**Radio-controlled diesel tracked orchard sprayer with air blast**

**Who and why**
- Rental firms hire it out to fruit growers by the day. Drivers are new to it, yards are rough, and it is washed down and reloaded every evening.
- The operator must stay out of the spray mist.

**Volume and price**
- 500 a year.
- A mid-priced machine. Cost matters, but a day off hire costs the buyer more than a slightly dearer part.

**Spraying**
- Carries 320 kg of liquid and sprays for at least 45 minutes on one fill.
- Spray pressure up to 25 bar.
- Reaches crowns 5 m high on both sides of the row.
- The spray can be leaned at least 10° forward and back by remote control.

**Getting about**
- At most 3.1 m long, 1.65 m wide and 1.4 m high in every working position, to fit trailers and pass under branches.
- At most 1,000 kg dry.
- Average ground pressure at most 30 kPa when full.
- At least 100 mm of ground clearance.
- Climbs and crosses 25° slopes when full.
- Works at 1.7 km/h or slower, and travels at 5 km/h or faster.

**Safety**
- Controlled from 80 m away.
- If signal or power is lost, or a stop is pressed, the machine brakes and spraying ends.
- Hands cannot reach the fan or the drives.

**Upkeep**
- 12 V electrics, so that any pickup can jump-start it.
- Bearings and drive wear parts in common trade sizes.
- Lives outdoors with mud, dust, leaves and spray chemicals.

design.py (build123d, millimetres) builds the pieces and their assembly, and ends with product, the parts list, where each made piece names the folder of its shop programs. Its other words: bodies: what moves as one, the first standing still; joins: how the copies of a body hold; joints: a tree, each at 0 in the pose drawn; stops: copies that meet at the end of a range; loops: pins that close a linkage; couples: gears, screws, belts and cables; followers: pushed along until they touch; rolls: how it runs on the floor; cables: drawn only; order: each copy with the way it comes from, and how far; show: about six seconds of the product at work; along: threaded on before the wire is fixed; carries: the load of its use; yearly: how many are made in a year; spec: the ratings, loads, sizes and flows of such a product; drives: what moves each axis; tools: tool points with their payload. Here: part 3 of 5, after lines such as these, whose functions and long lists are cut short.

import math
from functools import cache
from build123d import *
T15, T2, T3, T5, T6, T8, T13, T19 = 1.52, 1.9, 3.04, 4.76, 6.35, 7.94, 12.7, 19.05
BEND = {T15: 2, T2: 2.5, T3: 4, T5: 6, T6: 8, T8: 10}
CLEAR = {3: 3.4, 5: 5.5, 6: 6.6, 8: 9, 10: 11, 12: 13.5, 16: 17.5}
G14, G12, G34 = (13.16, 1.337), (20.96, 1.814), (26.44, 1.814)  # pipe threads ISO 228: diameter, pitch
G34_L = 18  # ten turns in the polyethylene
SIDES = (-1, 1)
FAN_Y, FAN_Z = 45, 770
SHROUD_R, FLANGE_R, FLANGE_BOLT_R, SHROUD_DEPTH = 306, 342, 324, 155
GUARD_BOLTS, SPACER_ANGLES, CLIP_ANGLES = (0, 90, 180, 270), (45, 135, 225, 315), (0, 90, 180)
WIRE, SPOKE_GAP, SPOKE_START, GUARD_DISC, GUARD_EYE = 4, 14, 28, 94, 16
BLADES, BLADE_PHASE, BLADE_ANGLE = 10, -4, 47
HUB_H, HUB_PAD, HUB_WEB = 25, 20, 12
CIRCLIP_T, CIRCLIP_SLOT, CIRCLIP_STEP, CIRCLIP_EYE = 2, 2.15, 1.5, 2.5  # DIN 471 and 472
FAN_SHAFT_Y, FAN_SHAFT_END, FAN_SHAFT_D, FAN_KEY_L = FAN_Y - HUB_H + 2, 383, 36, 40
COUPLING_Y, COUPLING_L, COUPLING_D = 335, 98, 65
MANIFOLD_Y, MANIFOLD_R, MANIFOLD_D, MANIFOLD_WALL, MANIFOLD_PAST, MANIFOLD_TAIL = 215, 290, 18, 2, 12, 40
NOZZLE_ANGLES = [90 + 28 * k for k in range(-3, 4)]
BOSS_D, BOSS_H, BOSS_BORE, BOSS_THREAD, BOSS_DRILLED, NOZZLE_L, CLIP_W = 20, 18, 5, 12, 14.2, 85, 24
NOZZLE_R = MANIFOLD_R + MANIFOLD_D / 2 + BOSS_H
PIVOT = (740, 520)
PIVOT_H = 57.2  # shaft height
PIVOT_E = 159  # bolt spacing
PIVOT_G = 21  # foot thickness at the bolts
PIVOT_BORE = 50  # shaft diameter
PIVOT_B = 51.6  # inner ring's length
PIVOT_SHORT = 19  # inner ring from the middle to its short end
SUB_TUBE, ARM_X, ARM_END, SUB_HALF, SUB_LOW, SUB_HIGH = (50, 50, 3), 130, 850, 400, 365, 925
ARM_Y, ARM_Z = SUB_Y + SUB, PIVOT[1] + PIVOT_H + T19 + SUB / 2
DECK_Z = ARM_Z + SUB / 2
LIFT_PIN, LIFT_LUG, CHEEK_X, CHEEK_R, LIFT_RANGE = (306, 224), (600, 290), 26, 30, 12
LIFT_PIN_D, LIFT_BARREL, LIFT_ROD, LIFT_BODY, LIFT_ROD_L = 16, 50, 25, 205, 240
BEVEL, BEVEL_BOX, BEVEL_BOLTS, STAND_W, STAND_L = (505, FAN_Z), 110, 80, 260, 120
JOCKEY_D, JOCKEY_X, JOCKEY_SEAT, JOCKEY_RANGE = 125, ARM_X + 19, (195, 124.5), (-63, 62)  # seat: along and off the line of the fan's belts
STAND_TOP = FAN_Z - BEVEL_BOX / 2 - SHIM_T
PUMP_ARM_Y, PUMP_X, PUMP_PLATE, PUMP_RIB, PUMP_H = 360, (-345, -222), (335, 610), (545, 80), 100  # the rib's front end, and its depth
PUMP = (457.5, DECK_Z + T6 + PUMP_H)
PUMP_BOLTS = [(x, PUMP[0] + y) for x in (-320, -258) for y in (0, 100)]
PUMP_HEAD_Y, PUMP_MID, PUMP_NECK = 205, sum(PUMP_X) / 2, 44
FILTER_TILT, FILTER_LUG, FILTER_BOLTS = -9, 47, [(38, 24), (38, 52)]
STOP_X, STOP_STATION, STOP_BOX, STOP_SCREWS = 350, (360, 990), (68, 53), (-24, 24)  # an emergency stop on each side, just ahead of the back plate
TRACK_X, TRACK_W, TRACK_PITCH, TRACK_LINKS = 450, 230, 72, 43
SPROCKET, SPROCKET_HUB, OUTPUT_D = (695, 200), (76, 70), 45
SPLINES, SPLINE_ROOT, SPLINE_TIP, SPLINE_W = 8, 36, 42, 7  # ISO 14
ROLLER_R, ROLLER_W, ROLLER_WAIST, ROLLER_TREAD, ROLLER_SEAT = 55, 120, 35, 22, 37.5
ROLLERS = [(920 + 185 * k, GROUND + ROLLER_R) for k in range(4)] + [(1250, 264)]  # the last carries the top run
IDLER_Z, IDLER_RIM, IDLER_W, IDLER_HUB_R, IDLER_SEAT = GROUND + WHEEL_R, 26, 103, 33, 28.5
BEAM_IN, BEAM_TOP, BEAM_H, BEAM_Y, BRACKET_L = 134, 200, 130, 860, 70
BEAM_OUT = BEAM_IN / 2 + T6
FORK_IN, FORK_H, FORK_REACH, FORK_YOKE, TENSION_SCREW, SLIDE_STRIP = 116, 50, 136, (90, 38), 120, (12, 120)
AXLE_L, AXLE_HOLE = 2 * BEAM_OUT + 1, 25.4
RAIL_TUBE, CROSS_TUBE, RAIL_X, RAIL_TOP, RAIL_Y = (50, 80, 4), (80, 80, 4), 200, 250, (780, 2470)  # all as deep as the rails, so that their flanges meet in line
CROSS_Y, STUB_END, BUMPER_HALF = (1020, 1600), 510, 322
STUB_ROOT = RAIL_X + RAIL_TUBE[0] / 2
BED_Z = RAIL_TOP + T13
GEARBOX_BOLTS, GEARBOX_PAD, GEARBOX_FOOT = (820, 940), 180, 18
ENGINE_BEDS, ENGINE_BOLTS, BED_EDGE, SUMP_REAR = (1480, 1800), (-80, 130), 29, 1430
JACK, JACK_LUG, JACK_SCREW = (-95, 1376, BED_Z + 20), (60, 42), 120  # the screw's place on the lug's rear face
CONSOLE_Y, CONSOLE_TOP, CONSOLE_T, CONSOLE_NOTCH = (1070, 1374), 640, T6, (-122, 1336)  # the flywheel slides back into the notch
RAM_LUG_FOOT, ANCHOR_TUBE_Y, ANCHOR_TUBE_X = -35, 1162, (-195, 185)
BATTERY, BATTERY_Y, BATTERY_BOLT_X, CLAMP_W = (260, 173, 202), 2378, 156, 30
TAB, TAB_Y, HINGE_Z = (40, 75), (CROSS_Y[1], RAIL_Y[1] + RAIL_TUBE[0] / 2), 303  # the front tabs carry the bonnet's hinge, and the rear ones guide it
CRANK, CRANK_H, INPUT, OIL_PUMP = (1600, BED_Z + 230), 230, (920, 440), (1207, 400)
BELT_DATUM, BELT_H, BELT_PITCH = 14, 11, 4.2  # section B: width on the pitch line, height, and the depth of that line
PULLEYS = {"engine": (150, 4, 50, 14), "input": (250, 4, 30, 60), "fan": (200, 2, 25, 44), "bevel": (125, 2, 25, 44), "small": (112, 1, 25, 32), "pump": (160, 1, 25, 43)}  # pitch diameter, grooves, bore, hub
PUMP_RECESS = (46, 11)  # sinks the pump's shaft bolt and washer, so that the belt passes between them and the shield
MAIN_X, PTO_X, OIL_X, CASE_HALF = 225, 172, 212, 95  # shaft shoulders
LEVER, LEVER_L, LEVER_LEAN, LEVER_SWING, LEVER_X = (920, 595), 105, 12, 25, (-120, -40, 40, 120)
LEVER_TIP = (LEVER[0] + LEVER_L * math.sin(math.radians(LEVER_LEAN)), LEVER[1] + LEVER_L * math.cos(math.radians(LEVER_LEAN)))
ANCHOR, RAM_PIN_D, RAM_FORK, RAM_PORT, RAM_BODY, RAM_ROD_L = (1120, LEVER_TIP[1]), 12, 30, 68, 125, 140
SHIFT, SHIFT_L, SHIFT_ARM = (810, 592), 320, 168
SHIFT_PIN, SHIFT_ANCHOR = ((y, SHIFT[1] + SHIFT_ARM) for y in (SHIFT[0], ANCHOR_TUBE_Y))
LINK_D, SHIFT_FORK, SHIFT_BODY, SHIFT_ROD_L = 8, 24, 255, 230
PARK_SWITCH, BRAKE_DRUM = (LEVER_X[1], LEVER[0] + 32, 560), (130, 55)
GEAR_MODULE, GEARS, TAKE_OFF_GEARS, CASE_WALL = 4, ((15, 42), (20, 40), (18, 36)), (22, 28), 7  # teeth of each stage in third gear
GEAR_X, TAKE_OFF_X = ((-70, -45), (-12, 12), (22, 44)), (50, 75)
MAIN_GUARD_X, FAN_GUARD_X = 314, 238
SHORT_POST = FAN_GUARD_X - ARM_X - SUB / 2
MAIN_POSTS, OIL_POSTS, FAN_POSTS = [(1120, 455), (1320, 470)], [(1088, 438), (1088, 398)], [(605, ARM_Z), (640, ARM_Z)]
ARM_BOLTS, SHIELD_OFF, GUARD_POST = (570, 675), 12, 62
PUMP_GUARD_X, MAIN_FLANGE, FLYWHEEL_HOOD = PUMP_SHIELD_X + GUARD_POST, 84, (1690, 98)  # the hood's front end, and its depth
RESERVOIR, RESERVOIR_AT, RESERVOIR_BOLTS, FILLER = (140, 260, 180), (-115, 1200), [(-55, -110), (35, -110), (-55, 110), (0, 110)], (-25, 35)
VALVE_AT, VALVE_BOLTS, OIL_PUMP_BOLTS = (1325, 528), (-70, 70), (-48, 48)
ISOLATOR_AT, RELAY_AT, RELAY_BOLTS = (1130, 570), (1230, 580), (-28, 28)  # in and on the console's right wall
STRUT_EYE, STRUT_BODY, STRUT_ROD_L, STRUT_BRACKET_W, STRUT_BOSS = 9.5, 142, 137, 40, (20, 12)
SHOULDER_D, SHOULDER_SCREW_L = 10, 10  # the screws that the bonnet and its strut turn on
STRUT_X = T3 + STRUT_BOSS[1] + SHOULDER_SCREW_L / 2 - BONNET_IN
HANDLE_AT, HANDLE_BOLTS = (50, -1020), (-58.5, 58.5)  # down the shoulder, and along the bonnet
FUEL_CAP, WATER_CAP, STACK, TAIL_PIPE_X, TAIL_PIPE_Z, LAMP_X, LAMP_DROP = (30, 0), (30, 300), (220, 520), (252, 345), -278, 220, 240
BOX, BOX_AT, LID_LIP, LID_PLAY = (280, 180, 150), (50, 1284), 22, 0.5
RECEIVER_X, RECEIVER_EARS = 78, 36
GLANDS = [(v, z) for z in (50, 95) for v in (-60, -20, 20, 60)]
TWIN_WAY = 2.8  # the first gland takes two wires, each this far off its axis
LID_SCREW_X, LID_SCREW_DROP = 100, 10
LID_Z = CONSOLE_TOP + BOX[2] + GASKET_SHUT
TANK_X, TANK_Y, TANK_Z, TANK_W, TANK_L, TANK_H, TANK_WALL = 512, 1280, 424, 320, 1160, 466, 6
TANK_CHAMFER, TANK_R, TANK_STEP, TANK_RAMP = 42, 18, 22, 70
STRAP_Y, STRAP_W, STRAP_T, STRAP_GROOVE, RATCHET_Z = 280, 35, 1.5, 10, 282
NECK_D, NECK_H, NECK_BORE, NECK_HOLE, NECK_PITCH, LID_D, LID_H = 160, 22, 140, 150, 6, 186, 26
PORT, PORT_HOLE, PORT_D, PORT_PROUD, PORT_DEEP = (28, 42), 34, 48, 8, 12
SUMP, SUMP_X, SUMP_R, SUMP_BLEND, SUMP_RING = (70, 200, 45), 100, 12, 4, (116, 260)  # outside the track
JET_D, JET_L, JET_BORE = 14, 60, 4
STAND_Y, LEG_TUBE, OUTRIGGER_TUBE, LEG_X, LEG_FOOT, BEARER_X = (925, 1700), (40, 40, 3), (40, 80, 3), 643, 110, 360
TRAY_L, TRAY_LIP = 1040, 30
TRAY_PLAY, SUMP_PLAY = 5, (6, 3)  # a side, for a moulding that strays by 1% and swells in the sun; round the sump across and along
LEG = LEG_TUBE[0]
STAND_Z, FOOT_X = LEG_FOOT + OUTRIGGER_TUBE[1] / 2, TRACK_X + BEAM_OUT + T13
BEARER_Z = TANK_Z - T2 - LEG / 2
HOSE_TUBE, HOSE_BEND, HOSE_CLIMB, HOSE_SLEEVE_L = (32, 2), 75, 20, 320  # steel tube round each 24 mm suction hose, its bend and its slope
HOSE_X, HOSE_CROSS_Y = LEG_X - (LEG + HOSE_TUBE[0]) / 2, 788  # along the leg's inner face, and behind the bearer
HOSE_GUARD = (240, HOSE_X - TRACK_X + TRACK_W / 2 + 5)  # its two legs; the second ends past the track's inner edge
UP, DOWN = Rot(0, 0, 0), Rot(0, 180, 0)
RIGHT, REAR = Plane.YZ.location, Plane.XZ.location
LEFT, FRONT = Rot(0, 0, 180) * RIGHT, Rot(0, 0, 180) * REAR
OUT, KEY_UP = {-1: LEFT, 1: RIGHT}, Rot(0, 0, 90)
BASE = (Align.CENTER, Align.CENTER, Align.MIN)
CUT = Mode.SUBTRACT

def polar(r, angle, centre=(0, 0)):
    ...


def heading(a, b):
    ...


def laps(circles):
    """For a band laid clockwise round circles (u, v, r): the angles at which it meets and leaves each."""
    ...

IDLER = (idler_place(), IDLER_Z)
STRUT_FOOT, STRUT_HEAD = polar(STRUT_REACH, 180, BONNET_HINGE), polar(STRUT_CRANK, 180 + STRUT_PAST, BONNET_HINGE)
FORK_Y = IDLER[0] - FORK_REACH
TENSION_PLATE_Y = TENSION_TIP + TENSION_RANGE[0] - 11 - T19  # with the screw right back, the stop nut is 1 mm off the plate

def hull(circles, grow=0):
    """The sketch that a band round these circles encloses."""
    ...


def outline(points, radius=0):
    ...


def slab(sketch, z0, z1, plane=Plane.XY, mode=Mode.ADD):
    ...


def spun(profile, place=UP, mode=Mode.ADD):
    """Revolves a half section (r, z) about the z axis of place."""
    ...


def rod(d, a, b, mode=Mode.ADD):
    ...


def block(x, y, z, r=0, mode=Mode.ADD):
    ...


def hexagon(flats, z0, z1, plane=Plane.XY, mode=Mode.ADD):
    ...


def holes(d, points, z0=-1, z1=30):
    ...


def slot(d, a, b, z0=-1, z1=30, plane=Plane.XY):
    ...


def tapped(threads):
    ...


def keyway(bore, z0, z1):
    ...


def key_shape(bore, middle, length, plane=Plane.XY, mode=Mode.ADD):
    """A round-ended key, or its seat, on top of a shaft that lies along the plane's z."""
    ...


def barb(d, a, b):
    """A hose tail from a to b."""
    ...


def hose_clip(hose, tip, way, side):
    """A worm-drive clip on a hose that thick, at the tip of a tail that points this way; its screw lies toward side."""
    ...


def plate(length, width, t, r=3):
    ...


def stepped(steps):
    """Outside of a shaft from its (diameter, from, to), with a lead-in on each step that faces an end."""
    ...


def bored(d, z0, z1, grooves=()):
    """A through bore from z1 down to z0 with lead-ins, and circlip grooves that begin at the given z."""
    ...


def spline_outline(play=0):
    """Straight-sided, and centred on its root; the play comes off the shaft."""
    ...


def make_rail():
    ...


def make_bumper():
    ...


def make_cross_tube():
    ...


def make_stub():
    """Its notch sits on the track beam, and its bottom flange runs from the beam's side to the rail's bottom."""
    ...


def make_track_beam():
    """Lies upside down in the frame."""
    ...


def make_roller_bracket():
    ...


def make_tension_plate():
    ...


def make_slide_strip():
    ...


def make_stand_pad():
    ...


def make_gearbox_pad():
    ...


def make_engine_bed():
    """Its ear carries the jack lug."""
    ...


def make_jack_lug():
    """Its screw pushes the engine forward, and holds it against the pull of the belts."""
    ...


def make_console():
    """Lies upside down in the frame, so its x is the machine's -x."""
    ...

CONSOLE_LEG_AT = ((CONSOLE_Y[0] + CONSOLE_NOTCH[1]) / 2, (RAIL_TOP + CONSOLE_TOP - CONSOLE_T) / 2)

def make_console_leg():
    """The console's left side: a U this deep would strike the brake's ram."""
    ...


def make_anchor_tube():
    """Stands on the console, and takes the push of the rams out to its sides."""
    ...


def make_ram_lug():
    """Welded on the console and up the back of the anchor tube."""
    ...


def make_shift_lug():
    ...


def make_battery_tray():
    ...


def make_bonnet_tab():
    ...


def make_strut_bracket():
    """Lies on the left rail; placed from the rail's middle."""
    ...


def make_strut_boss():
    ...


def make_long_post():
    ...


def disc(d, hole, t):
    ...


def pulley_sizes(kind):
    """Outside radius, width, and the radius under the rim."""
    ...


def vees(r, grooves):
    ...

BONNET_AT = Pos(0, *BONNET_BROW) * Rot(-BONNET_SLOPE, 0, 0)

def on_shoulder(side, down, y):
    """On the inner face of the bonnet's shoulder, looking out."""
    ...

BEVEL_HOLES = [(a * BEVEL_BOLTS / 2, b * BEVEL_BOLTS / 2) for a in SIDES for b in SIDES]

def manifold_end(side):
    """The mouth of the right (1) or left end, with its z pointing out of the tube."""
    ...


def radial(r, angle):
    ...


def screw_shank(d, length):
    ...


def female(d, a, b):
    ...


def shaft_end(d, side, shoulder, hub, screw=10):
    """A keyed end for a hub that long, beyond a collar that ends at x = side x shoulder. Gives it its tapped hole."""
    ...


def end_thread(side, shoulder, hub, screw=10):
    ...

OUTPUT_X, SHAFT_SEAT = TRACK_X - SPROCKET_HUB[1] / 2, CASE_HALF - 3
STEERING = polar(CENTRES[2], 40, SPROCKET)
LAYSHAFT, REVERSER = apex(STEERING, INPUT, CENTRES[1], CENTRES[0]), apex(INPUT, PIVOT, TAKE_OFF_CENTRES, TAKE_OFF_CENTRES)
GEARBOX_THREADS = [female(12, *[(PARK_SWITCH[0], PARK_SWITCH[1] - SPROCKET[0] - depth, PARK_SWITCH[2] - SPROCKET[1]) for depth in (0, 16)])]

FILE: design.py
def make_gearbox_case():
    """Placed from the sprockets' axis."""
    def here(p):
        return (p[0] - SPROCKET[0], p[1] - SPROCKET[1])

    pivot, feed, lever, shift, lug = (here(p) for p in (PIVOT, INPUT, LEVER, SHIFT, LIFT_LUG))
    foot, shell = BED_Z - SPROCKET[1], [(0, 0, 80), (*pivot, 60), (*feed, 85), (195, 90, 68)]
    r, clip = PIVOT_BORE / 2, ARM_X + PIVOT_SHORT
    with BuildPart() as case:
        slab(hull(shell), -CASE_HALF, CASE_HALF, Plane.YZ)
        fillet(case.edges().group_by(Axis.X)[0] + case.edges().group_by(Axis.X)[-1], 10)
        slab(hull(shell, 8), -8, 8, Plane.YZ)  # the joint of its halves
        block((-RAIL_X - 20, RAIL_X + 20), [y + s * 25 - SPROCKET[0] for y, s in zip(GEARBOX_BOLTS, SIDES)], (foot, foot + GEARBOX_FOOT), 3)
        block((LEVER_X[0] - 15, LEVER_X[-1] + 15), (lever[0] - 32, lever[0] + 32), (feed[1] + 50, lever[1] + 14), 8)
        block((-26, 26), (shift[0] - 28, shift[0] + 28), (shift[1] - 60, shift[1] + 14), 8)
        for s in SIDES:
            spun([(0, 90), (66, 90), (66, 112), (45, 135), (42, OUTPUT_X - 45), (50, OUTPUT_X - 40), (50, OUTPUT_X - 6), (0, OUTPUT_X - 6)], OUT[s])  # axle tube with its seals
            spun([(0, 90), (31, 90), (31, clip - PIVOT_B), (r, clip - PIVOT_B), (r, clip), (r - CIRCLIP_STEP, clip), (r - CIRCLIP_STEP, clip + CIRCLIP_SLOT), (r, clip + CIRCLIP_SLOT),
                  (r, PTO_X - 7), (r - 1, PTO_X - 6), (0, PTO_X - 6)], Pos(0, *pivot) * OUT[s])  # trunnion of the lift
            slab(hull([(*lug, 24), (lug[0] + 70, lug[1] + 15, 34)]), s * CHEEK_X, s * (CHEEK_X + T8), Plane.YZ)
            rod(OUTPUT_D + 0.2, (0, 0, 0), (s * OUTPUT_X, 0, 0), CUT)
        spun([(0, 90), (75, 90), (75, 190), (40, MAIN_X - 6), (0, MAIN_X - 6)], Pos(0, *feed) * LEFT)  # main and take-off clutches: both spring open, and the oil pump runs on
        spun([(0, 90), (45, 90), (32, OIL_X - 6), (0, OIL_X - 6)], Pos(0, *feed) * RIGHT)
        rod(BRAKE_DRUM[0], (CASE_HALF - 5, *here(STEERING)), (CASE_HALF + BRAKE_DRUM[1], *here(STEERING)))  # parking brake: a spring puts it on, and the clutch arm lifts it
        slab(hull(shell, -CASE_WALL), 15 - CASE_HALF, CASE_HALF - 15, Plane.YZ, CUT)  # oil bath
        for at in (STEERING, LAYSHAFT, REVERSER):
            rod(30.2, (-SHAFT_SEAT if at != REVERSER else 0, *here(at)), (SHAFT_SEAT, *here(at)), CUT)
        rod(30.2, (-MAIN_X, *feed), (MAIN_X, *feed), CUT)
        rod(25.2, (-PTO_X, *pivot), (PTO_X, *pivot), CUT)
        rod(LIFT_PIN_D + 0.3, (-50, *lug), (50, *lug), CUT)
        for x, at in [(x, lever) for x in LEVER_X] + [(0, shift)]:
            block((x - 6.2, x + 6.2), (at[0] - 40, at[0] + 40), (at[1] - 21, at[1] + 30), mode=CUT)
            rod(16.1, (x - 14.5, *at), (x + 14.5, *at), CUT)
        holes(CLEAR[12], [(s * RAIL_X, y - SPROCKET[0]) for s in SIDES for y in GEARBOX_BOLTS], foot, foot + GEARBOX_FOOT)
        tapped(GEARBOX_THREADS)
    return case.part


INPUT_ENDS = [(30, -1, MAIN_X, PULLEYS["input"][3]), (25, 1, OIL_X, PULLEYS["small"][3])]
PTO_ENDS = [(25, -1, PTO_X, PULLEYS["small"][3]), (25, 1, PTO_X, PULLEYS["fan"][3])]
OUTPUT_END = (OUTPUT_D, 1, OUTPUT_X, SPROCKET_HUB[1], 16)
BEVEL_END = (25, 1, PTO_X, PULLEYS["bevel"][3])
PUMP_END = (25, 1, -PTO_X - PULLEYS["pump"][3], PULLEYS["pump"][3] - PUMP_RECESS[1])
OIL_END = (25, 1, OIL_X, PULLEYS["small"][3])


def unit_shaft(d, x0, x1, *ends, gears=()):
    """gears: (teeth, (from, to)), each drawn as its pitch cylinder."""
    with BuildPart() as shaft:
        rod(d, (x0, 0, 0), (x1, 0, 0))
        for teeth, faces in gears:
            rod(GEAR_MODULE * teeth - 0.4, *[(x, 0, 0) for x in faces])
        for end in ends:
            shaft_end(*end)
    return shaft.part


def make_input_shaft():
    return unit_shaft(30, 2 - MAIN_X, OIL_X - 2, *INPUT_ENDS, gears=[(GEARS[0][0], GEAR_X[0]), (TAKE_OFF_GEARS[0], TAKE_OFF_X)])


def make_pto_shaft():
    return unit_shaft(25, 2 - PTO_X, PTO_X - 2, *PTO_ENDS, gears=[(TAKE_OFF_GEARS[0], TAKE_OFF_X)])


def make_output_shaft():
    end, r = OUTPUT_X + SPROCKET_HUB[1] - 1, SPLINE_TIP / 2
    with BuildPart() as shaft:
        add(unit_shaft(OUTPUT_D, GEAR_X[2][0], OUTPUT_X - 2, gears=[(GEARS[2][1], GEAR_X[2])]))
        rod(OUTPUT_D + 11, (OUTPUT_X - 5, 0, 0), (OUTPUT_X, 0, 0))
        slab(spline_outline(0.03), OUTPUT_X, end, Plane.YZ)
        spun([(r - 2, end), (r, end - 2), (r, end)], RIGHT, CUT)
        tapped([end_thread(*OUTPUT_END[1:])])
    return shaft.part


def make_layshaft():
    return unit_shaft(30, 0.1 - SHAFT_SEAT, SHAFT_SEAT - 0.1, gears=[(GEARS[0][1], GEAR_X[0]), (GEARS[1][0], GEAR_X[1])])


def make_steering_shaft():
    """Its pinions sit on the side clutches."""
    return unit_shaft(30, 0.1 - SHAFT_SEAT, SHAFT_SEAT - 0.1, gears=[(GEARS[1][1], GEAR_X[1]), *[(GEARS[2][0], [s * x for x in GEAR_X[2]]) for s in SIDES]])


def make_idler_gear():
    return unit_shaft(30, TAKE_OFF_X[0], SHAFT_SEAT - 0.1, gears=[(TAKE_OFF_GEARS[1], TAKE_OFF_X)])


def make_control_arm():
    with BuildPart() as arm:
        slab(hull([(0, 0, 20), (0, LEVER_L, 14)]), -6, 6)
        Cylinder(8, 28)
        holes(RAM_PIN_D + 0.2, [(0, LEVER_L)], -7, 7)
    return arm.part


def make_gear_lever():
    with BuildPart() as lever:
        slab(hull([(0, 0, 20), (0, 60, 8)]), -6, 6)
        Cylinder(8, 28)
        rod(11, (0, 50, 0), (0, SHIFT_L, 0))
        with Locations((0, SHIFT_L, 0)):
            Sphere(20)
        rod(24, (0, SHIFT_ARM, -6), (0, SHIFT_ARM, 6))
        holes(LINK_D + 0.2, [(0, SHIFT_ARM)], -7, 7)
    return lever.part


def make_park_switch():
    with BuildPart() as switch:
        rod(12, (0, 0, -12), (0, 0, 0))
        hexagon(22, 0, 10)
        rod(18, (0, 0, 9), (0, 0, 32))
    return switch.part


BEVEL_THREADS = [female(10, (x, y, -BEVEL_BOX / 2), (x, y, 18 - BEVEL_BOX / 2)) for x, y in BEVEL_HOLES]
BEVEL_NOSE = BEVEL[0] - COUPLING_Y - COUPLING_L


def make_bevel_case():
    h = BEVEL_BOX / 2
    with BuildPart() as case:
        block((-h, h), (-h, h), (-h, h), 5)
        spun([(0, h - 1), (48, h - 1), (48, h + 10), (34, h + 16), (30, PTO_X - 6), (0, PTO_X - 6)], RIGHT)
        rod(92, (0, 1 - h, 0), (0, 6 - BEVEL_NOSE, 0))
        hexagon(19, h, h + 10)  # oil plug
        rod(25.2, (0, 0, 0), (PTO_X, 0, 0), CUT)
        rod(25.2, (0, -13, 0), (0, -BEVEL_NOSE, 0), CUT)
        tapped(BEVEL_THREADS)
    return case.part


def make_bevel_input():
    return unit_shaft(25, 0.5, PTO_X - 2, BEVEL_END)


def make_bevel_output():
    end = BEVEL[0] - FAN_SHAFT_END - 4
    with BuildPart() as shaft:
        spun([(0, 13.5), *stepped([(25, 13.5, BEVEL_NOSE - 5), (34, BEVEL_NOSE - 5, BEVEL_NOSE), (25, BEVEL_NOSE, end)]), (0, end)])
        key_shape(25, (BEVEL_NOSE + end) / 2, FAN_KEY_L)
    return shaft.part

def make_coupling():
    r, a, b = COUPLING_D / 2, COUPLING_L / 2 - 10, COUPLING_L / 2 + 10
    with BuildPart() as coupling:
        spun([(r - 8, 0), (r - 8, a - 14), (r, a - 12), (r, a), (r - 1, a), (r - 1, b), (r, b), (r, b + 12), (r - 8, b + 14), (r - 8, COUPLING_L)] + bored(25, 0, COUPLING_L))
        keyway(25, 0, COUPLING_L)
    return coupling.part


JOCKEY_STUD, JOCKEY_FACE = 28, PTO_X - JOCKEY_X


def make_jockey_axle():
    """Placed from its shoulder."""
    end = JOCKEY_FACE + pulley_sizes("bevel")[1] + 0.2
    with BuildPart() as axle:
        spun([(0, -JOCKEY_STUD), *stepped([(12, -JOCKEY_STUD, 0), (26, 0, JOCKEY_FACE - 0.2), (20, JOCKEY_FACE - 0.2, end), (26, end, end + 3)]), (0, end + 3)])
        hexagon(27, 0, 14)
    return axle.part


def make_jockey_pulley():
    r, width = JOCKEY_D / 2 + BELT_PITCH, pulley_sizes("bevel")[1]
    with BuildPart() as piece:
        spun([(r, 0), *vees(r, 2), (r, width), (10.1, width), (10.1, 0)])
    return piece.part


PUMP_OUTLET, PUMP_SUCTION, PUMP_RETURN = (PUMP_MID, PUMP_HEAD_Y + 30, 15), (PUMP_MID, PUMP_HEAD_Y, -85), (PUMP_X[0] + 24, PUMP_HEAD_Y - 60, 110)
PUMP_THREADS = [female(8, (x, y - PUMP[0], -PUMP_H), (x, y - PUMP[0], 16 - PUMP_H)) for x, y in PUMP_BOLTS]
PUMP_THREADS += [female(G12, PUMP_OUTLET, (PUMP_MID, PUMP_OUTLET[1] - 16, PUMP_OUTLET[2]))]


def make_pump_case():
    x, y = PUMP_RETURN[0], PUMP_HEAD_Y
    with BuildPart() as case:
        block(PUMP_X, (-35, 115), (-PUMP_H, -55), 3)
        slab(hull([(0, 0, 62), (70, -5, 45), (40, -45, 40)]), PUMP_X[0] + 4, PUMP_X[1], Plane.YZ)
        for k in SIDES + (0,):  # the three plungers
            rod(34, (PUMP_MID + 38 * k, 100, 0), (PUMP_MID + 38 * k, y - 29, 0))
        rod(26, (PUMP_MID, 0, 55), (PUMP_MID, 0, 76))  # oil cap
        rod(PUMP_NECK, (PUMP_X[1] - 1, 0, 0), (PUMP_END[2] - 6, 0, 0))
        rod(25.2, (PUMP_X[0] + 15, 0, 0), (PUMP_END[2], 0, 0), CUT)
        block(PUMP_X, (y - 30, y + 30), (-45, 50), 6)  # head
        spun([(0, 48), (12, 48), (12, 65), (30, 80), (30, 150), (20, 170), (0, 175)], Pos(PUMP_MID + 22, y))  # air chamber
        spun([(0, 48), (16, 48), (16, 135), (9, 135), (9, 150), (20, 150), (20, 168), (0, 168)], Pos(x, y))  # regulator
        barb(11, (x, y, PUMP_RETURN[2]), PUMP_RETURN)
        hose_clip(17, PUMP_RETURN, (0, -1, 0), (0, 0, 1))
        rod(10, (PUMP_MID + 22, y, 120), (PUMP_MID + 22, y - 45, 120))
        rod(56, (PUMP_MID + 22, y - 40, 120), (PUMP_MID + 22, y - 64, 120))  # gauge
        barb(18, (*PUMP_SUCTION[:2], -40), PUMP_SUCTION)
        hose_clip(24, PUMP_SUCTION, (0, 0, -1), (0, 1, 0))
        tapped(PUMP_THREADS)
    return case.part


def make_pump_crank():
    return unit_shaft(25, PUMP_X[0] + 16, PUMP_END[2] - 2, PUMP_END)


VALVE_L = 58
VALVE_THREADS = [female(G14, (0, 0, VALVE_L), (0, 0, VALVE_L - BOSS_THREAD))]


def make_spray_valve():
    with BuildPart() as valve:
        rod(G12[0], (0, 0, -13), (0, 0, 0))
        hexagon(27, 0, 12)
        block((-18, 18), (-18, 20), (11, VALVE_L), 4)
        rod(36, (0, 18, 34), (0, 68, 34))  # coil
        block((-13, 13), (34, 62), (50, 70), 2)  # its plug
        holes(6, [(0, 0)], -14, VALVE_L)
        tapped(VALVE_THREADS)
    return valve.part


WALL_X = RAIL_X - CONSOLE_T
OIL_THREADS = [female(8, (WALL_X, 0, z), (WALL_X - 16, 0, z)) for z in OIL_PUMP_BOLTS]
ACCUMULATOR_AT, BLOCK_H, BLOCK_PORTS = (WALL_X - 50, 10), 95, (-58, 56)
BLOCK_THREADS = [female(8, (WALL_X, 0, z), (WALL_X - 18, 0, z)) for z in VALVE_BOLTS] + [female(G12, (*ACCUMULATOR_AT, -BLOCK_H), (*ACCUMULATOR_AT, 17 - BLOCK_H))]
RESERVOIR_THREADS = [female(8, (x, y, 0), (x, y, -16)) for x, y in RESERVOIR_BOLTS]
SECTIONS = [32 * k - 80 for k in range(6)]  # lowering, raising, and the four control arms


def make_oil_pump():
    with BuildPart() as pump:
        slab(hull([(0, -48, 13), (-1, 0, 36), (0, 48, 13), (1, 0, 36)]), WALL_X - 18, WALL_X, Plane.YZ)
        block((WALL_X - 105, WALL_X - 17), (-38, 38), (-36, 36), 8)
        rod(50, (WALL_X, 0, 0), (OIL_X - 6, 0, 0))
        rod(22, (WALL_X - 65, 0, -30), (WALL_X - 65, 0, -50))  # pressure port
        rod(26, (WALL_X - 100, 0, 0), (WALL_X - 117, 0, 0))  # suction port
        rod(25.2, (WALL_X - 60, 0, 0), (OIL_X, 0, 0), CUT)
        tapped(OIL_THREADS)
    return pump.part


def make_oil_pump_shaft():
    return unit_shaft(25, WALL_X - 59, OIL_X - 2, OIL_END)


def make_valve_block():
    with BuildPart() as valves:
        block((WALL_X - 65, WALL_X), (-32, 45), (-BLOCK_H, BLOCK_H), 3)
        for z in SECTIONS:
            rod(30, (WALL_X - 64, 0, z), (WALL_X - 120, 0, z))  # coil
        for z in SECTIONS[1:]:
            rod(17, (WALL_X - 40, -30, z), (WALL_X - 40, -50, z))  # its port
        for z in BLOCK_PORTS:
            rod(20, (WALL_X - 64, 31, z), (WALL_X - 85, 31, z))  # pressure and return
        rod(20, (WALL_X - 18, 43, 0), (WALL_X - 18, 58, 0))  # the coils' common plug
        tapped(BLOCK_THREADS)
    return valves.part


def make_accumulator():
    with BuildPart() as accumulator:
        spun([(0, -14), (G12[0] / 2, -14), (G12[0] / 2, 0), (14, 0), (14, 16), (36, 24), (48, 44), (48, 88), (36, 108), (14, 116), (14, 128), (0, 128)])
        hexagon(32, 0, 12)
    return accumulator.part


def make_reservoir():
    x, y = RESERVOIR[0] / 2, RESERVOIR[1] / 2
    with BuildPart() as reservoir:
        block((-x, x), (-y, y), (-RESERVOIR[2], 0), 5)
        spun([(0, -1), (20, -1), (20, 20), (25, 20), (25, 42), (0, 45)], Pos(*FILLER))
        rod(26, (x - 1, 0, 25 - RESERVOIR[2]), (x + 20, 0, 25 - RESERVOIR[2]))  # suction port
        rod(20, (x - 1, 100, -50), (x + 20, 100, -50))  # return port
        tapped(RESERVOIR_THREADS)
    return reservoir.part


def ram_fork(way, pin=RAM_PIN_D, width=RAM_FORK):
    slab(hull([(0, 0, 13), (0, way * 22, 14)]), -width / 2, width / 2, Plane.YZ)
    block((-6.6, 6.6), (-20, 20), (-way * 20, way * 23), mode=CUT)
    rod(pin + 0.1, (-20, 0, 0), (20, 0, 0), CUT)


def make_ram_barrel():
    """Along z from its pin."""
    with BuildPart() as barrel:
        ram_fork(1)
        rod(35, (0, 0, 28), (0, 0, RAM_BODY))
        rod(17, (0, 0, RAM_PORT), (0, -30, RAM_PORT))
        rod(16.1, (0, 0, 35), (0, 0, RAM_BODY), CUT)
    return barrel.part


def make_ram_rod():
    with BuildPart() as piece:
        ram_fork(-1)
        rod(16, (0, 0, -30), (0, 0, -RAM_ROD_L))
    return piece.part


def make_shift_barrel():
    with BuildPart() as barrel:
        ram_fork(1, LINK_D, SHIFT_FORK)
        block((-20, 20), (-20, 58), (28, 62), 6)  # gear case
        rod(36, (0, 39, 60), (0, 39, 140))  # motor
        rod(36, (0, 0, 60), (0, 0, SHIFT_BODY))
        rod(20.1, (0, 0, 65), (0, 0, SHIFT_BODY), CUT)
    return barrel.part


def make_shift_rod():
    with BuildPart() as piece:
        ram_fork(-1, LINK_D, SHIFT_FORK)
        rod(20, (0, 0, -28), (0, 0, -SHIFT_ROD_L))
    return piece.part


def strut_eye(way):
    slab(hull([(0, 0, 9.5), (0, way * 14, 6.4)]), -STRUT_EYE / 2, STRUT_EYE / 2, Plane.YZ)
    rod(SHOULDER_D + 0.15, (-STRUT_EYE, 0, 0), (STRUT_EYE, 0, 0), CUT)


def make_strut_tube():
    with BuildPart() as piece:
        strut_eye(1)
        spun([(0, 20), *stepped([(18, 20, STRUT_BODY)]), (4.1, STRUT_BODY), (4.1, 26), (0, 26)])
    return piece.part


def make_strut_rod():
    with BuildPart() as piece:
        strut_eye(-1)
        rod(8, (0, 0, -15), (0, 0, -STRUT_ROD_L))
    return piece.part


def make_hinge_screw():
    r, neck = SHOULDER_D / 2, SHOULDER_SCREW_L
    with BuildPart() as screw:
        spun([(0, 0), (r, 0), (r, neck), (8, neck), (8, neck + 6), (7, neck + 7), (0, neck + 7)])
        hexagon(5, neck + 2.8, neck + 7, mode=CUT)
        screw_shank(8, 13)
    return screw.part


HANDLE_THREADS = [female(8, (0, y, 0), (0, y, 14)) for y in HANDLE_BOLTS]


def make_handle():
    with BuildPart() as handle:
        for y in HANDLE_BOLTS:
            spun([(0, 0), (13, 0), (10, 32), (0, 32)], Pos(0, y))
        block((-11, 11), (HANDLE_BOLTS[0] - 11, HANDLE_BOLTS[1] + 11), (27, 42), 6)
        tapped(HANDLE_THREADS)
    return handle.part


def make_lift_barrel():
    r = LIFT_BARREL / 2
    with BuildPart() as barrel:
        spun([(0, -r), *stepped([(LIFT_BARREL, -r, LIFT_BODY)]), (0, LIFT_BODY)])
        block((-14, 14), (r - 3, r + 24), (50, 90), 3)  # port and hose-burst valve
        rod(LIFT_PIN_D + 0.2, (-r - 1, 0, 0), (r + 1, 0, 0), CUT)
        rod(LIFT_ROD + 0.1, (0, 0, 20), (0, 0, LIFT_BODY), CUT)
    return barrel.part


def make_lift_rod():
    with BuildPart() as piece:
        rod(38, (-LIFT_BARREL / 2, 0, 0), (LIFT_BARREL / 2, 0, 0))
        rod(LIFT_ROD, (0, 0, -5), (0, 0, -LIFT_ROD_L))
        rod(LIFT_PIN_D + 0.2, (-LIFT_BARREL, 0, 0), (LIFT_BARREL, 0, 0), CUT)
    return piece.part


POLES, POLE_D = [(s * 100, -55, BATTERY[2] + 23) for s in SIDES], 18


def make_battery():
    x, y = BATTERY[0] / 2, BATTERY[1] / 2
    with BuildPart() as battery:
        block((-x, x), (-y, y), (0, BATTERY[2]), 5)
        for pole in POLES:
            rod(POLE_D, (*pole[:2], BATTERY[2] - 1), pole)
    return battery.part


FUSE_LUG = (-72, 0, -8)


def make_battery_fuse():
    """Clamped on the plus pole, and placed from its top; the lead's lug lies under its cover."""
    x, _, z = FUSE_LUG
    with BuildPart() as fuse:
        rod(30, (0, 0, -18), (0, 0, 3))
        block((x + 16, -10), (-13, 13), (-18, 16), 3)
        rod(15, (x + 20, 0, z), FUSE_LUG)
        rod(10, (16, -14, z), (16, 14, z))  # the clamp's bolt
        holes(POLE_D, [(0, 0)], -20, 0)
    return fuse.part


def make_isolator():
    with BuildPart() as switch:
        spun([(0, -42), (24, -42), (24, 0), (11, 0), (11, 20), (5, 20), (5, 34), (0, 34)])
        block((-9, 9), (-3, 3), (30, 52), 2)
        for s in SIDES:
            rod(10, (0, s * 13, -41), (0, s * 13, -58))
    return switch.part


RELAY_COIL, RELAY_STUDS = (-30, 0, 22), [(32, s * 9, 22) for s in SIDES]


def make_start_relay():
    with BuildPart() as relay:
        plate(24, 2 * RELAY_BOLTS[1] + 16, 2)
        block((-20, 20), (-18, 18), (0, 42), 3)
        rod(14, (0, *RELAY_COIL[1:]), RELAY_COIL)
        for stud in RELAY_STUDS:
            rod(6, (0, *stud[1:]), stud)
        holes(CLEAR[6], [(0, y) for y in RELAY_BOLTS])
    return relay.part


STOP_THREADS = [female(5, (0, y, 0), (0, y, 12)) for y in STOP_SCREWS] + [female(22, (0, 0, STOP_BOX[1]), (0, 0, STOP_BOX[1] - 14))]
STOP_GLAND = (0, -STOP_BOX[0] / 2 - 20, 15)


def make_stop_box():
    with BuildPart() as box:
        plate(STOP_BOX[0], *STOP_BOX, 5)
        fillet(box.edges().group_by(Axis.Z)[-1], 2)
        rod(20, (0, 5 - STOP_BOX[0] / 2, STOP_GLAND[2]), STOP_GLAND)
        tapped(STOP_THREADS)
    return box.part


def make_panel_nut(d, flats):
    with BuildPart() as nut:
        hexagon(flats, 0, 6)
        holes(d, [(0, 0)])
    return nut.part


def make_stop_button():
    with BuildPart() as button:
        spun([(0, -13), (11, -13), (11, 0), (14.7, 0), (14.7, 11), (9, 11), (9, 20), (20, 22), (20, 33), (15, 38), (0, 39)])
    return button.part


def make_key_switch():
    with BuildPart() as switch:
        spun([(0, -13), (11, -13), (11, 0), (14.7, 0), (14.7, 11), (10, 14), (0, 14)])
        block((-11, 11), (-1.2, 1.2), (13, 42), 1)
    return switch.part


def make_contact_block():
    with BuildPart() as contacts:
        rod(29, (0, 0, 0), (0, 0, 16))
        block((-15, 15), (-19, 19), (15, 45), 2)
        holes(22, [(0, 0)], 0, 13)
    return contacts.part


def make_gauge():
    with BuildPart() as gauge:
        spun([(0, -42), (22, -42), (26, -38), (26, 0), (29.5, 0), (28.5, 6), (24.5, 6), (24, 3), (0, 3)])
        block((-0.8, 0.8), (-4, 19), (2, 4))
    return gauge.part


def make_gauge_ring():
    return disc(62, 52, 12)


def make_aerial():
    with BuildPart() as aerial:
        spun([(0, -10), (5, -10), (5, 0), (9, 0), (9, 14), (5, 22), (3.5, 130), (0, 132)])
    return aerial.part


def make_receiver():
    with BuildPart() as receiver:
        plate(40, 2 * RECEIVER_EARS + 12, 2)
        block((-20, 20), (8 - RECEIVER_EARS, RECEIVER_EARS - 8), (1, 22), 2)
        holes(CLEAR[3], [(0, s * RECEIVER_EARS) for s in SIDES])
    return receiver.part


def gland_body(d, ways):
    with BuildPart() as gland:
        hexagon(25, 0, 6.5)
        spun([(0, -8), (10, -8), (10, 10), (12, 10), (12, 22), (8, 27), (0, 27)])
        holes(d, [(x, 0) for x in ways], -9)
    return gland.part


def make_gland():
    return gland_body(11, [0])


def make_twin_gland():
    return gland_body(4.2, [s * TWIN_WAY for s in SIDES])


def make_lamp():
    with BuildPart() as lamp:
        spun([(0, -18), (8, -18), (8, 0), (40, 0), (54, 18), (54, 40), (48, 40), (48, 37), (0, 37)])
    return lamp.part


def make_lens():
    with BuildPart() as lens:
        spun([(0, 37), (48, 37), (48, 40), (30, 44), (0, 46)])
    return lens.part


# ---------------------------------------------------------------- bought spray fittings

def make_nozzle_body():
    cap = NOZZLE_L - 16
    with BuildPart() as body:
        spun([(0, -10), (G14[0] / 2, -10), (G14[0] / 2, 0), (9, 0), (9, 30), (7, 31), (7, 34), (9.5, 35), (9.5, 46), (8.5, 47), (9.5, 48), (9.5, 60), (7, 62), (7, cap), (0, cap)])
        hexagon(17, 0, 6)
        rod(8, (0, 0, 12), (0, -13, 12))  # the cock's stem
        holes(5, [(0, 0)], -11, NOZZLE_L)
    return body.part


def make_nozzle_nut():
    with BuildPart() as nut:
        hexagon(19, 19, 29)
        holes(18, [(0, 0)], 0, 40)
    return nut.part


def make_nozzle_cap():
    z = NOZZLE_L - 16
    with BuildPart() as cap:
        hexagon(16, z, z + 8)
        spun([(0, z + 8), (7, z + 8), (7, NOZZLE_L - 2), (5, NOZZLE_L), (0, NOZZLE_L)])
        holes(5, [(0, 0)], z, NOZZLE_L - 3)
        holes(1, [(0, 0)], z, NOZZLE_L)
    return cap.part


def make_nozzle_handle():
    with BuildPart() as handle:
        slab(hull([(0, 12, 7), (-10, 11, 6), (-4, 37, 4)]), 13, 19, Plane.XZ)
    return handle.part


TAIL_L, FERRULE_D, FERRULE_L = 34, 19, 24


def make_hose_tail():
    """One on each end of the pressure hose, whose wall is crimped between barb and ferrule; the threaded end swivels."""
    with BuildPart() as tail:
        rod(G14[0], (0, 0, -10), (0, 0, 0))
        hexagon(17, 0, 6)
        barb(10, (0, 0, 5), (0, 0, TAIL_L))
        spun([(0, TAIL_L - FERRULE_L), *stepped([(FERRULE_D, TAIL_L - FERRULE_L, TAIL_L)]), (0, TAIL_L)])
        holes(6, [(0, 0)], -11, TAIL_L)
    return tail.part


def plug(thread, length, flats):
    with BuildPart() as piece:
        rod(thread[0], (0, 0, -length), (0, 0, 0))
        hexagon(flats, 0, 8)
    return piece.part


def make_manifold_plug():
    return plug(G14, 10, 17)


def make_drain_plug():
    return plug(G34, G34_L, 32)


TEE_TAIL, TEE_BRANCH, JET_TAIL, OUTLET_TAIL = (0, 0, 85), (0, 52, 24), (0, 0, 42), (0, -58, 38)


def jet_body():
    """Screws into a tank; its jet reaches inside, and stirs along the floor."""
    rod(JET_D, (0, 0, -G34_L - JET_L), (0, 0, 0))
    rod(G34[0], (0, 0, -G34_L), (0, 0, 0))
    hexagon(32, 0, 10)


def jet_passage(end):
    spun([(0, -G34_L - JET_L), (JET_BORE / 2, -G34_L - JET_L), (5, 10 - G34_L - JET_L), (5, 0), (7, 2), (7, end), (0, end)], mode=CUT)


def make_tank_tee():
    """The regulator's surplus comes in at its branch; half goes on to the left tank."""
    with BuildPart() as tee:
        jet_body()
        spun([(0, 9), (16, 9), (16, 40), (14, 42), (14, 60), (0, 60)])
        barb(18, (0, 0, 50), TEE_TAIL)
        hose_clip(24, TEE_TAIL, (0, 0, 1), (-1, 0.4, 0))
        rod(22, (0, 0, TEE_BRANCH[2]), (0, 30, TEE_BRANCH[2]))
        barb(11, (0, 20, TEE_BRANCH[2]), TEE_BRANCH)
        hose_clip(17, TEE_BRANCH, (0, 1, 0), (-0.6, 0, 1))
        jet_passage(TEE_TAIL[2])
        rod(7, (0, 0, TEE_BRANCH[2]), TEE_BRANCH, CUT)
    return tee.part


def make_tank_jet():
    with BuildPart() as jet:
        jet_body()
        barb(18, (0, 0, 9), JET_TAIL)
        hose_clip(24, JET_TAIL, (0, 0, 1), (0, 1, 0))
        jet_passage(JET_TAIL[2])
    return jet.part


def make_outlet_valve():
    """Hangs under the sump. Its tail is always open to the tank; the lever works only the drain spout"""
    z, cock = OUTLET_TAIL[2], OUTLET_TAIL[2] + 24
    with BuildPart() as valve:
        rod(G34[0], (0, 0, -G34_L), (0, 0, 0))
        hexagon(34, 0, 14)  # swivel nut
        spun([(0, 13), (15, 13), (15, z - 18), (20, z - 16), (20, cock + 12), (15, cock + 14), (0, cock + 14)])
        barb(18, (0, 0, cock + 12), (0, 0, cock + 36))
        barb(18, (0, -15, z), OUTLET_TAIL)
        hose_clip(24, OUTLET_TAIL, (0, -1, 0), (0, 0, 1))
        rod(12, (0, 15, cock), (0, 30, cock))
        block((-10, 50), (28, 34), (cock - 8, cock + 8), 2)  # lever, shut
        holes(16, [(0, 0)], -G34_L, z + 9)
        rod(14, (0, 0, z), OUTLET_TAIL, CUT)
    return valve.part


def make_filler_neck():
    r, bore, spigot = NECK_D / 2, NECK_BORE / 2, NECK_HOLE / 2
    with BuildPart() as neck:
        spun([(bore, 0), (r - 1, 0), (r, -1), (r, 3 - NECK_H), (r + 8, 3 - NECK_H), (r + 8, -NECK_H), (spigot, -NECK_H), (spigot, -NECK_H - 5), (spigot - 1, -NECK_H - 6), (bore, -NECK_H - 6)])
    return neck.part


def make_tank_lid():
    r = LID_D / 2
    with BuildPart() as lid:
        spun([(0, 2), (NECK_D / 2, 2), (NECK_D / 2, 10 - LID_H), (r - 3, 10 - LID_H), (r - 3, 3), (r - 8, 8), (30, 10), (0, 10)])
        with PolarLocations(r - 3, 12):
            with Locations((0, 0, 10 - LID_H)):
                Cylinder(3, LID_H - 8, align=BASE)  # grip ribs
    return lid.part


def make_basket():
    r = NECK_BORE / 2 - 1
    with BuildPart() as basket:
        spun([(0, -150), (r - 15, -150), (r, 0), (NECK_D / 2 - 3, 0), (NECK_D / 2 - 3, 2), (r - 2, 2), (r - 17, -148), (0, -148)])
    return basket.part


FILTER_THREADS = [female(6, (u, -FILTER_LUG, v), (u, 15 - FILTER_LUG, v)) for u, v in FILTER_BOLTS]
FILTER_CLAMP = 205
FILTER_OUT, FILTER_IN = (-56, -62, -12), [(18, 78, 40), (80, 36, 40)]
FILTER_ELBOW, FILTER_ROOT = (-36, -45, 38), (FILTER_IN[0][0], FILTER_IN[1][1], FILTER_IN[0][2])


def make_filter_head():
    outlet = Plane(origin=(0, 0, FILTER_ELBOW[2]), x_dir=(0, 0, 1), z_dir=(*FILTER_ELBOW[:2], 0))
    with BuildPart() as head:
        spun([(0, 0), (50, 0), (50, 10), (43, 16), (43, 56), (38, 62), (0, 64)])
        block((26, 50), (-FILTER_LUG, -10), (12, 62), 3)
        spun([(0, 0), (17, 0), (17, 44), (21, 44), (21, 52), (19, 54), (0, 54)], outlet.location)  # the elbow's fly nut
        with Locations(outlet.offset(49)):
            with PolarLocations(21, 6):
                Box(8, 5, 8)
        with Locations(FILTER_ELBOW):
            Sphere(15)
        barb(22, FILTER_ELBOW, FILTER_OUT)
        hose_clip(24, FILTER_OUT, Vector(FILTER_OUT) - Vector(FILTER_ELBOW), (-0.6, 0.7, 0))
        block((-34, 34), (20, 52), (22, 58), 8)
        spun([(0, 56), (9, 56), (9, 70), (17, 72), (17, 81), (14, 84), (0, 84)], Pos(*FILTER_ROOT[:2]))  # its knob shuts the bowl off for cleaning; the two inlets stay joined
        block((-14, 8), (32, 40), (74, 82), 2)
        for tail in FILTER_IN:
            barb(18, FILTER_ROOT, tail)
            hose_clip(24, tail, Vector(tail) - Vector(FILTER_ROOT), (0, 0, -1))
        tapped(FILTER_THREADS)
    return head.part


def make_filter_ring():
    with BuildPart() as ring:
        spun([(47, -22), (57, -22), (59, -18), (59, -3), (56, 0), (47, 0)])
        with Locations(Rot(0, 0, FILTER_CLAMP) * Pos(63, 0, -11)):  # the ring's two ears and their screw
            with Locations((0, -4), (0, 4)):
                Box(13, 5, 14)
            Cylinder(3.5, 21, rotation=(90, 0, 0))
    return ring.part


def make_filter_bowl():
    with BuildPart() as bowl:
        spun([(0, -108), (36, -108), (42, -102), (47, -22), (47, 0), (44, 0), (44, -22), (39, -101), (35, -105), (0, -105)])
    return bowl.part


def make_filter_screen():
    with BuildPart() as screen:
        spun([(33, -105), (34.5, -105), (34.5, 0), (33, 0)])
        with PolarLocations(35, 8):
            with Locations((0, 0, -100)):
                Box(3, 3, 100, align=BASE)
    return screen.part


def strap_path():
    """The corners of tank and tray that a strap goes round, placed from the tank's floor."""
    x, top, lip = TANK_W / 2, TANK_H - STRAP_GROOVE, TANK_W / 2 + TRAY_PLAY + T2
    blend = TANK_R * math.tan(math.pi / 8)
    right = [(x - TANK_CHAMFER - blend, top - TANK_R, TANK_R), (x - TANK_R, top - TANK_CHAMFER - blend, TANK_R), (lip - 0.2, TRAY_LIP - T2, 0.2), (lip - BEND[T2] - T2, BEND[T2], BEND[T2] + T2)]
    return right + [(-u, v, r) for u, v, r in right[::-1]]


def ratchet_seat():
    path = strap_path()
    normal = laps(path)[1][1]
    top = polar(path[1][2] + STRAP_T, normal, path[1])
    x, z = polar(top[1] - RATCHET_Z, normal - 90, top)
    return Pos(x, 0, z) * Rot(0, -normal, 0) * RIGHT


def make_strap():
    with BuildPart() as strap:
        slab(hull(strap_path(), STRAP_T), -STRAP_W / 2, STRAP_W / 2)
        slab(hull(strap_path()), -STRAP_W, STRAP_W, mode=CUT)
    return strap.part


def make_ratchet():
    """Lies on the strap, its spool uppermost."""
    spool = (150, 19)
    wheel = outline([polar(r, 30 * k + lag, spool) for k in range(12) for r, lag in ((14.5, 0), (18, 24))])
    with BuildPart() as ratchet:
        block((-22, 22), (0, spool[0]), (0, 3))
        for s in SIDES:
            slab(hull([(10, 14, 14), (*spool, 19)]), s * 19.5, s * 22, Plane.YZ)
            slab(hull([(72, 19, 13), (*spool, 15)]), s * 22, s * 24, Plane.YZ)  # the lever's cheek
            slab(wheel, s * 24, s * 26, Plane.YZ)
        rod(18, (-30, *spool), (30, *spool))
        rod(29, (-STRAP_W / 2, *spool), (STRAP_W / 2, *spool))
        rod(16, (-23, 14, 20), (23, 14, 20))
        block((-22, 22), (60, 120), (27, 30))
        slot(4, (108, 16), (124, 16), -25, 25, Plane.YZ)  # the pawl's guide
        rod(6, (-25, 94, 18), (25, 94, 18), CUT)
    return ratchet.part


def make_strap_tail():
    """The turn on the spool, and the loose end."""
    with BuildPart() as tail:
        spun([(14.5, -STRAP_W / 2), (16, -STRAP_W / 2), (16, STRAP_W / 2), (14.5, STRAP_W / 2)], Pos(0, 150, 19) * RIGHT)
        slab(outline([(149, 3.1), (-12, 3.1), (-34, 58), (-32.7, 58.5), (-11, 4.5), (149, 4.5)]), -STRAP_W / 2, STRAP_W / 2, Plane.YZ)
    return tail.part


# ---------------------------------------------------------------- places

def across(x, at, side=1):
    """On an axis that lies across the machine at (y, z), facing right or left."""
    return Pos(x, *at) * OUT[side]


def on_fan(y, at=(0, 0), way=REAR):
    return Pos(at[0], y, FAN_Z + at[1]) * way


def out(distance):
    return Pos(0, 0, distance)


ROLLER_AT = [Pos(s * TRACK_X, *at) for s in SIDES for at in ROLLERS]
IDLER_AT = [Pos(s * TRACK_X, *IDLER) for s in SIDES]
ROLLER_ENDS, IDLER_ENDS = ([at * OUT[q] for at in wheels for q in SIDES] for wheels in (ROLLER_AT, IDLER_AT))
SEATS = [end * out(ROLLER_SEAT) for end in ROLLER_ENDS] + [end * out(IDLER_SEAT) for end in IDLER_ENDS]
STANDS = [(s, y) for s in SIDES for y in STAND_Y]
TANKS = [Pos(s * TANK_X, TANK_Y, TANK_Z) * Rot(0, 0, 90 - 90 * s) for s in SIDES]
PORTS = [Pos(s * (TANK_X + PORT[0]), TANK_Y + q * TANK_L / 2, TANK_Z + PORT[1]) * way for q, way in ((-1, REAR), (1, FRONT)) for s in SIDES]
PORTS += [Pos(s * (TANK_X + SUMP_X), TANK_Y, TANK_Z - SUMP[2]) * DOWN for s in SIDES]
PORT_FACES = [port * out(PORT_PROUD) for port in PORTS]
JET_AT, TEE_AT, OUTLETS = PORT_FACES[0], PORT_FACES[1] * Rot(0, 0, 45), PORT_FACES[4:]
HOSE_GUARD_AT = Pos(HOSE_X, HOSE_CROSS_Y, TANK_Z - T2 - HOSE_TUBE[0] / 2) * Rot(-HOSE_CLIMB, 0, 0)
HOSE_SLEEVE_AT = Pos(-HOSE_X, STAND_Y[0] + HOSE_SLEEVE_L / 2, BEARER_Z - (LEG + HOSE_TUBE[0]) / 2) * REAR
HOSE_BUSHES = [HOSE_SLEEVE_AT * DOWN, HOSE_SLEEVE_AT * out(HOSE_SLEEVE_L), HOSE_GUARD_AT * Pos(0, HOSE_GUARD[0], 0) * FRONT, HOSE_GUARD_AT * Pos(-HOSE_GUARD[1], 0, 0) * LEFT]
STRAPS = [tank * Pos(0, q * STRAP_Y) for tank in TANKS for q in SIDES]
ROTOR = on_fan(FAN_Y) * Rot(0, 0, BLADE_PHASE)
FAN_AXIS = ROTOR * Rot(0, 0, -90) * DOWN * out(-FAN_Y)  # its z is the machine's y, and its y points to the keys
RING_MAIN = on_fan(MANIFOLD_Y)
NOZZLES = [RING_MAIN * radial(NOZZLE_R, a) for a in NOZZLE_ANGLES]
LIFT_AIM = Rot(heading(LIFT_PIN, LIFT_LUG) - 90, 0, 0) * Rot(0, 0, 180)
RAM_PINS = [across(x - RAM_FORK / 2, at, -1) for at in (ANCHOR, LEVER_TIP) for x in LEVER_X]
STRUT_AIM = Rot(heading(STRUT_HEAD, STRUT_FOOT) - 90, 0, 0)
LINK_PINS = [across(-SHIFT_FORK / 2, at, -1) for at in (SHIFT_ANCHOR, SHIFT_PIN)]
STRUT_SEATS = [across(STRUT_X - s * SHOULDER_SCREW_L / 2, at, s) for at, s in zip((STRUT_FOOT, STRUT_HEAD), SIDES)]
STOP_SEATS = [across(s * (STOP_X + T6), STOP_STATION, s) for s in SIDES]
RELAY_SEAT = across(RAIL_X, RELAY_AT)
LIFT_PINS = [across(-CHEEK_X - T8, at, -1) for at in (LIFT_PIN, LIFT_LUG)]
PULLEY_ENDS = [across(end[1] * (end[2] + end[3]), at, end[1]) for at, end in (
    (INPUT, INPUT_ENDS[0]), (INPUT, INPUT_ENDS[1]), (PIVOT, PTO_ENDS[0]), (PIVOT, PTO_ENDS[1]), (BEVEL, BEVEL_END), (PUMP, PUMP_END), (OIL_PUMP, OIL_END))]
WASHER_AT = PULLEY_ENDS + [ROTOR * out(HUB_H)] + [end * out(AXLE_L / 2) for end in ROLLER_ENDS + IDLER_ENDS]
SPROCKET_ENDS = [across(s * (TRACK_X + SPROCKET_HUB[1] / 2), SPROCKET, s) for s in SIDES]
ENGINE_FEET = [Pos(x, y, RAIL_TOP) * DOWN for y in ENGINE_BEDS for x in ENGINE_BOLTS]
PIVOT_AT = [Pos(s * ARM_X, PIVOT[0], PIVOT[1] + PIVOT_H) * Rot(0, 0, -90 * s) * DOWN for s in SIDES]
PIVOT_FEET = [Pos(s * ARM_X, PIVOT[0] + q * PIVOT_E / 2, PIVOT[1] + PIVOT_H - PIVOT_G) * DOWN for s in SIDES for q in SIDES]
SLOT_BOLTS = [Pos(x, y, DECK_Z) * DOWN for x, y in PUMP_BOLTS] + [across(RAIL_X, (OIL_PUMP[0], OIL_PUMP[1] + z)) for z in OIL_PUMP_BOLTS]
COVER_POSTS = [(-1, MAIN_GUARD_X, MAIN_POSTS), (1, RAIL_X + SHORT_POST, OIL_POSTS), (1, FAN_GUARD_X, FAN_POSTS), (-1, PUMP_GUARD_X, [(y, ARM_Z) for y in ARM_BOLTS])]
BEVEL_FEET = [Pos(x, BEVEL[0] + y, STAND_TOP - T6) * DOWN for x, y in BEVEL_HOLES]
GUARD_EYES = [on_fan(-WIRE, polar(FLANGE_BOLT_R, a)) for a in GUARD_BOLTS]
GUARD_SEATS = [on_fan(T2, polar(FLANGE_BOLT_R, a), FRONT) for a in GUARD_BOLTS]
CLIP_SEATS, SPACER_SEATS = ([on_fan(SHROUD_DEPTH - T2, polar(FLANGE_BOLT_R, a)) for a in angles] for angles in (CLIP_ANGLES, SPACER_ANGLES))
BOX_FLOOR, PANEL_UNDER = Pos(*BOX_AT, CONSOLE_TOP), Pos(*BOX_AT, LID_Z)

LID_HOLES = [BOX_FLOOR * Pos(q * LID_SCREW_X, s * BOX[1] / 2, BOX[2] - LID_SCREW_DROP) * way for s, way in ((-1, REAR), (1, FRONT)) for q in SIDES]
GLAND_AT = [BOX_FLOOR * across(BOX[0] / 2, at) for at in GLANDS]
HANDLES = [BONNET_AT * on_shoulder(s, *HANDLE_AT) for s in SIDES]
LAMPS = [BONNET_AT * FRONT * Pos(-s * LAMP_X, -LAMP_DROP, T15) for s in SIDES]
BATTERY_AT, ENGINE_AT, PUMP_AT, BEVEL_AT = Pos(0, BATTERY_Y, RAIL_TOP + T3), Pos(0, *CRANK), Pos(0, *PUMP), Pos(0, *BEVEL)
SPRAY_VALVE_AT, RESERVOIR_TOP = PUMP_AT * Pos(*PUMP_OUTLET) * FRONT, Pos(*RESERVOIR_AT, CONSOLE_TOP - CONSOLE_T)
HOSE_TAILS = [RING_MAIN * manifold_end(-1) * out(BOSS_H), SPRAY_VALVE_AT * out(VALVE_L)]
FUSE_AT = BATTERY_AT * Pos(*POLES[1])


def copies(piece, places):
    return [place * piece for place in places]


if __name__ == "__main__":
    assembly = Compound(children=[
        *copies(make_rail(), [Pos(s * RAIL_X, RAIL_Y[0], RAIL_TOP - RAIL_TUBE[1] / 2) * FRONT for s in SIDES]),  # Rail
        across(-BUMPER_HALF, (RAIL_Y[1] + RAIL_TUBE[0] / 2, RAIL_TOP - RAIL_TUBE[1] / 2)) * make_bumper(),  # Bumper-1
        *copies(make_cross_tube(), [across(RAIL_TUBE[0] / 2 - RAIL_X, (y, RAIL_TOP - CROSS_TUBE[1] / 2)) for y in CROSS_Y]),  # Cross tube
        *copies(make_stub(), [across(s * STUB_ROOT, (y, RAIL_TOP - CROSS_TUBE[1] / 2), s) for s in SIDES for y in CROSS_Y]),  # Stub
        *copies(make_track_beam(), [Pos(s * TRACK_X, BEAM_Y, BEAM_TOP) * DOWN for s in SIDES]),  # Track beam
        *copies(make_roller_bracket(), [Pos(s * TRACK_X, ROLLERS[-1][0], BEAM_TOP) for s in SIDES]),  # Roller bracket
        *copies(make_tension_plate(), [Pos(s * TRACK_X, TENSION_PLATE_Y, IDLER_Z) * FRONT for s in SIDES]),  # Tension plate
        *copies(make_slide_strip(), [Pos(s * TRACK_X + q * (BEAM_IN - SLIDE_STRIP[0]) / 2, FORK_Y + 5, IDLER_Z - FORK_H / 2 - 0.3 - T8) for s in SIDES for q in SIDES]),  # Slide strip
        *copies(make_stand_pad(), [across(s * (TRACK_X + BEAM_OUT), (y, STAND_Z), s) for s, y in STANDS]),  # Stand pad
        *copies(make_gearbox_pad(), [Pos(s * RAIL_X, sum(GEARBOX_BOLTS) / 2, RAIL_TOP) for s in SIDES]),  # Gearbox pad
        *copies(make_engine_bed(), [Pos(0, y, RAIL_TOP) for y in ENGINE_BEDS]),  # Engine bed
        Pos(*JACK[:2], BED_Z + JACK_LUG[1] / 2) * FRONT * make_jack_lug(),  # Jack lug-1
        Pos(0, CONSOLE_Y[0], CONSOLE_TOP) * DOWN * make_console(),  # Console-1
        across(-RAIL_X, CONSOLE_LEG_AT) * make_console_leg(),  # Console leg-1
        across(ANCHOR_TUBE_X[0], (ANCHOR_TUBE_Y, CONSOLE_TOP + RAIL_TUBE[1] / 2)) * make_anchor_tube(),  # Anchor tube-1
        across(-T13 / 2, SHIFT_ANCHOR) * make_shift_lug(),  # Shift lug-1
        *copies(make_ram_lug(), [across(x - T13 / 2, ANCHOR) for x in LEVER_X]),  # Ram lug
        Pos(0, BATTERY_Y, RAIL_TOP) * Rot(0, 0, 90) * make_battery_tray(),  # Battery tray-1
        *copies(make_bonnet_tab(), [across(s * (BUMPER_HALF - T13), (y, RAIL_TOP + TAB[1] / 2), s) for s in SIDES for y in TAB_Y]),  # Bonnet tab
        Pos(-RAIL_X, STRUT_FOOT[0], RAIL_TOP) * make_strut_bracket(),  # Strut bracket-1
        *copies(make_strut_boss(), [seat * out(-STRUT_BOSS[1]) for seat in STRUT_SEATS]),  # Strut boss
        *copies(make_long_post(), [across(-RAIL_X, at, -1) for at in MAIN_POSTS]),  # Long post
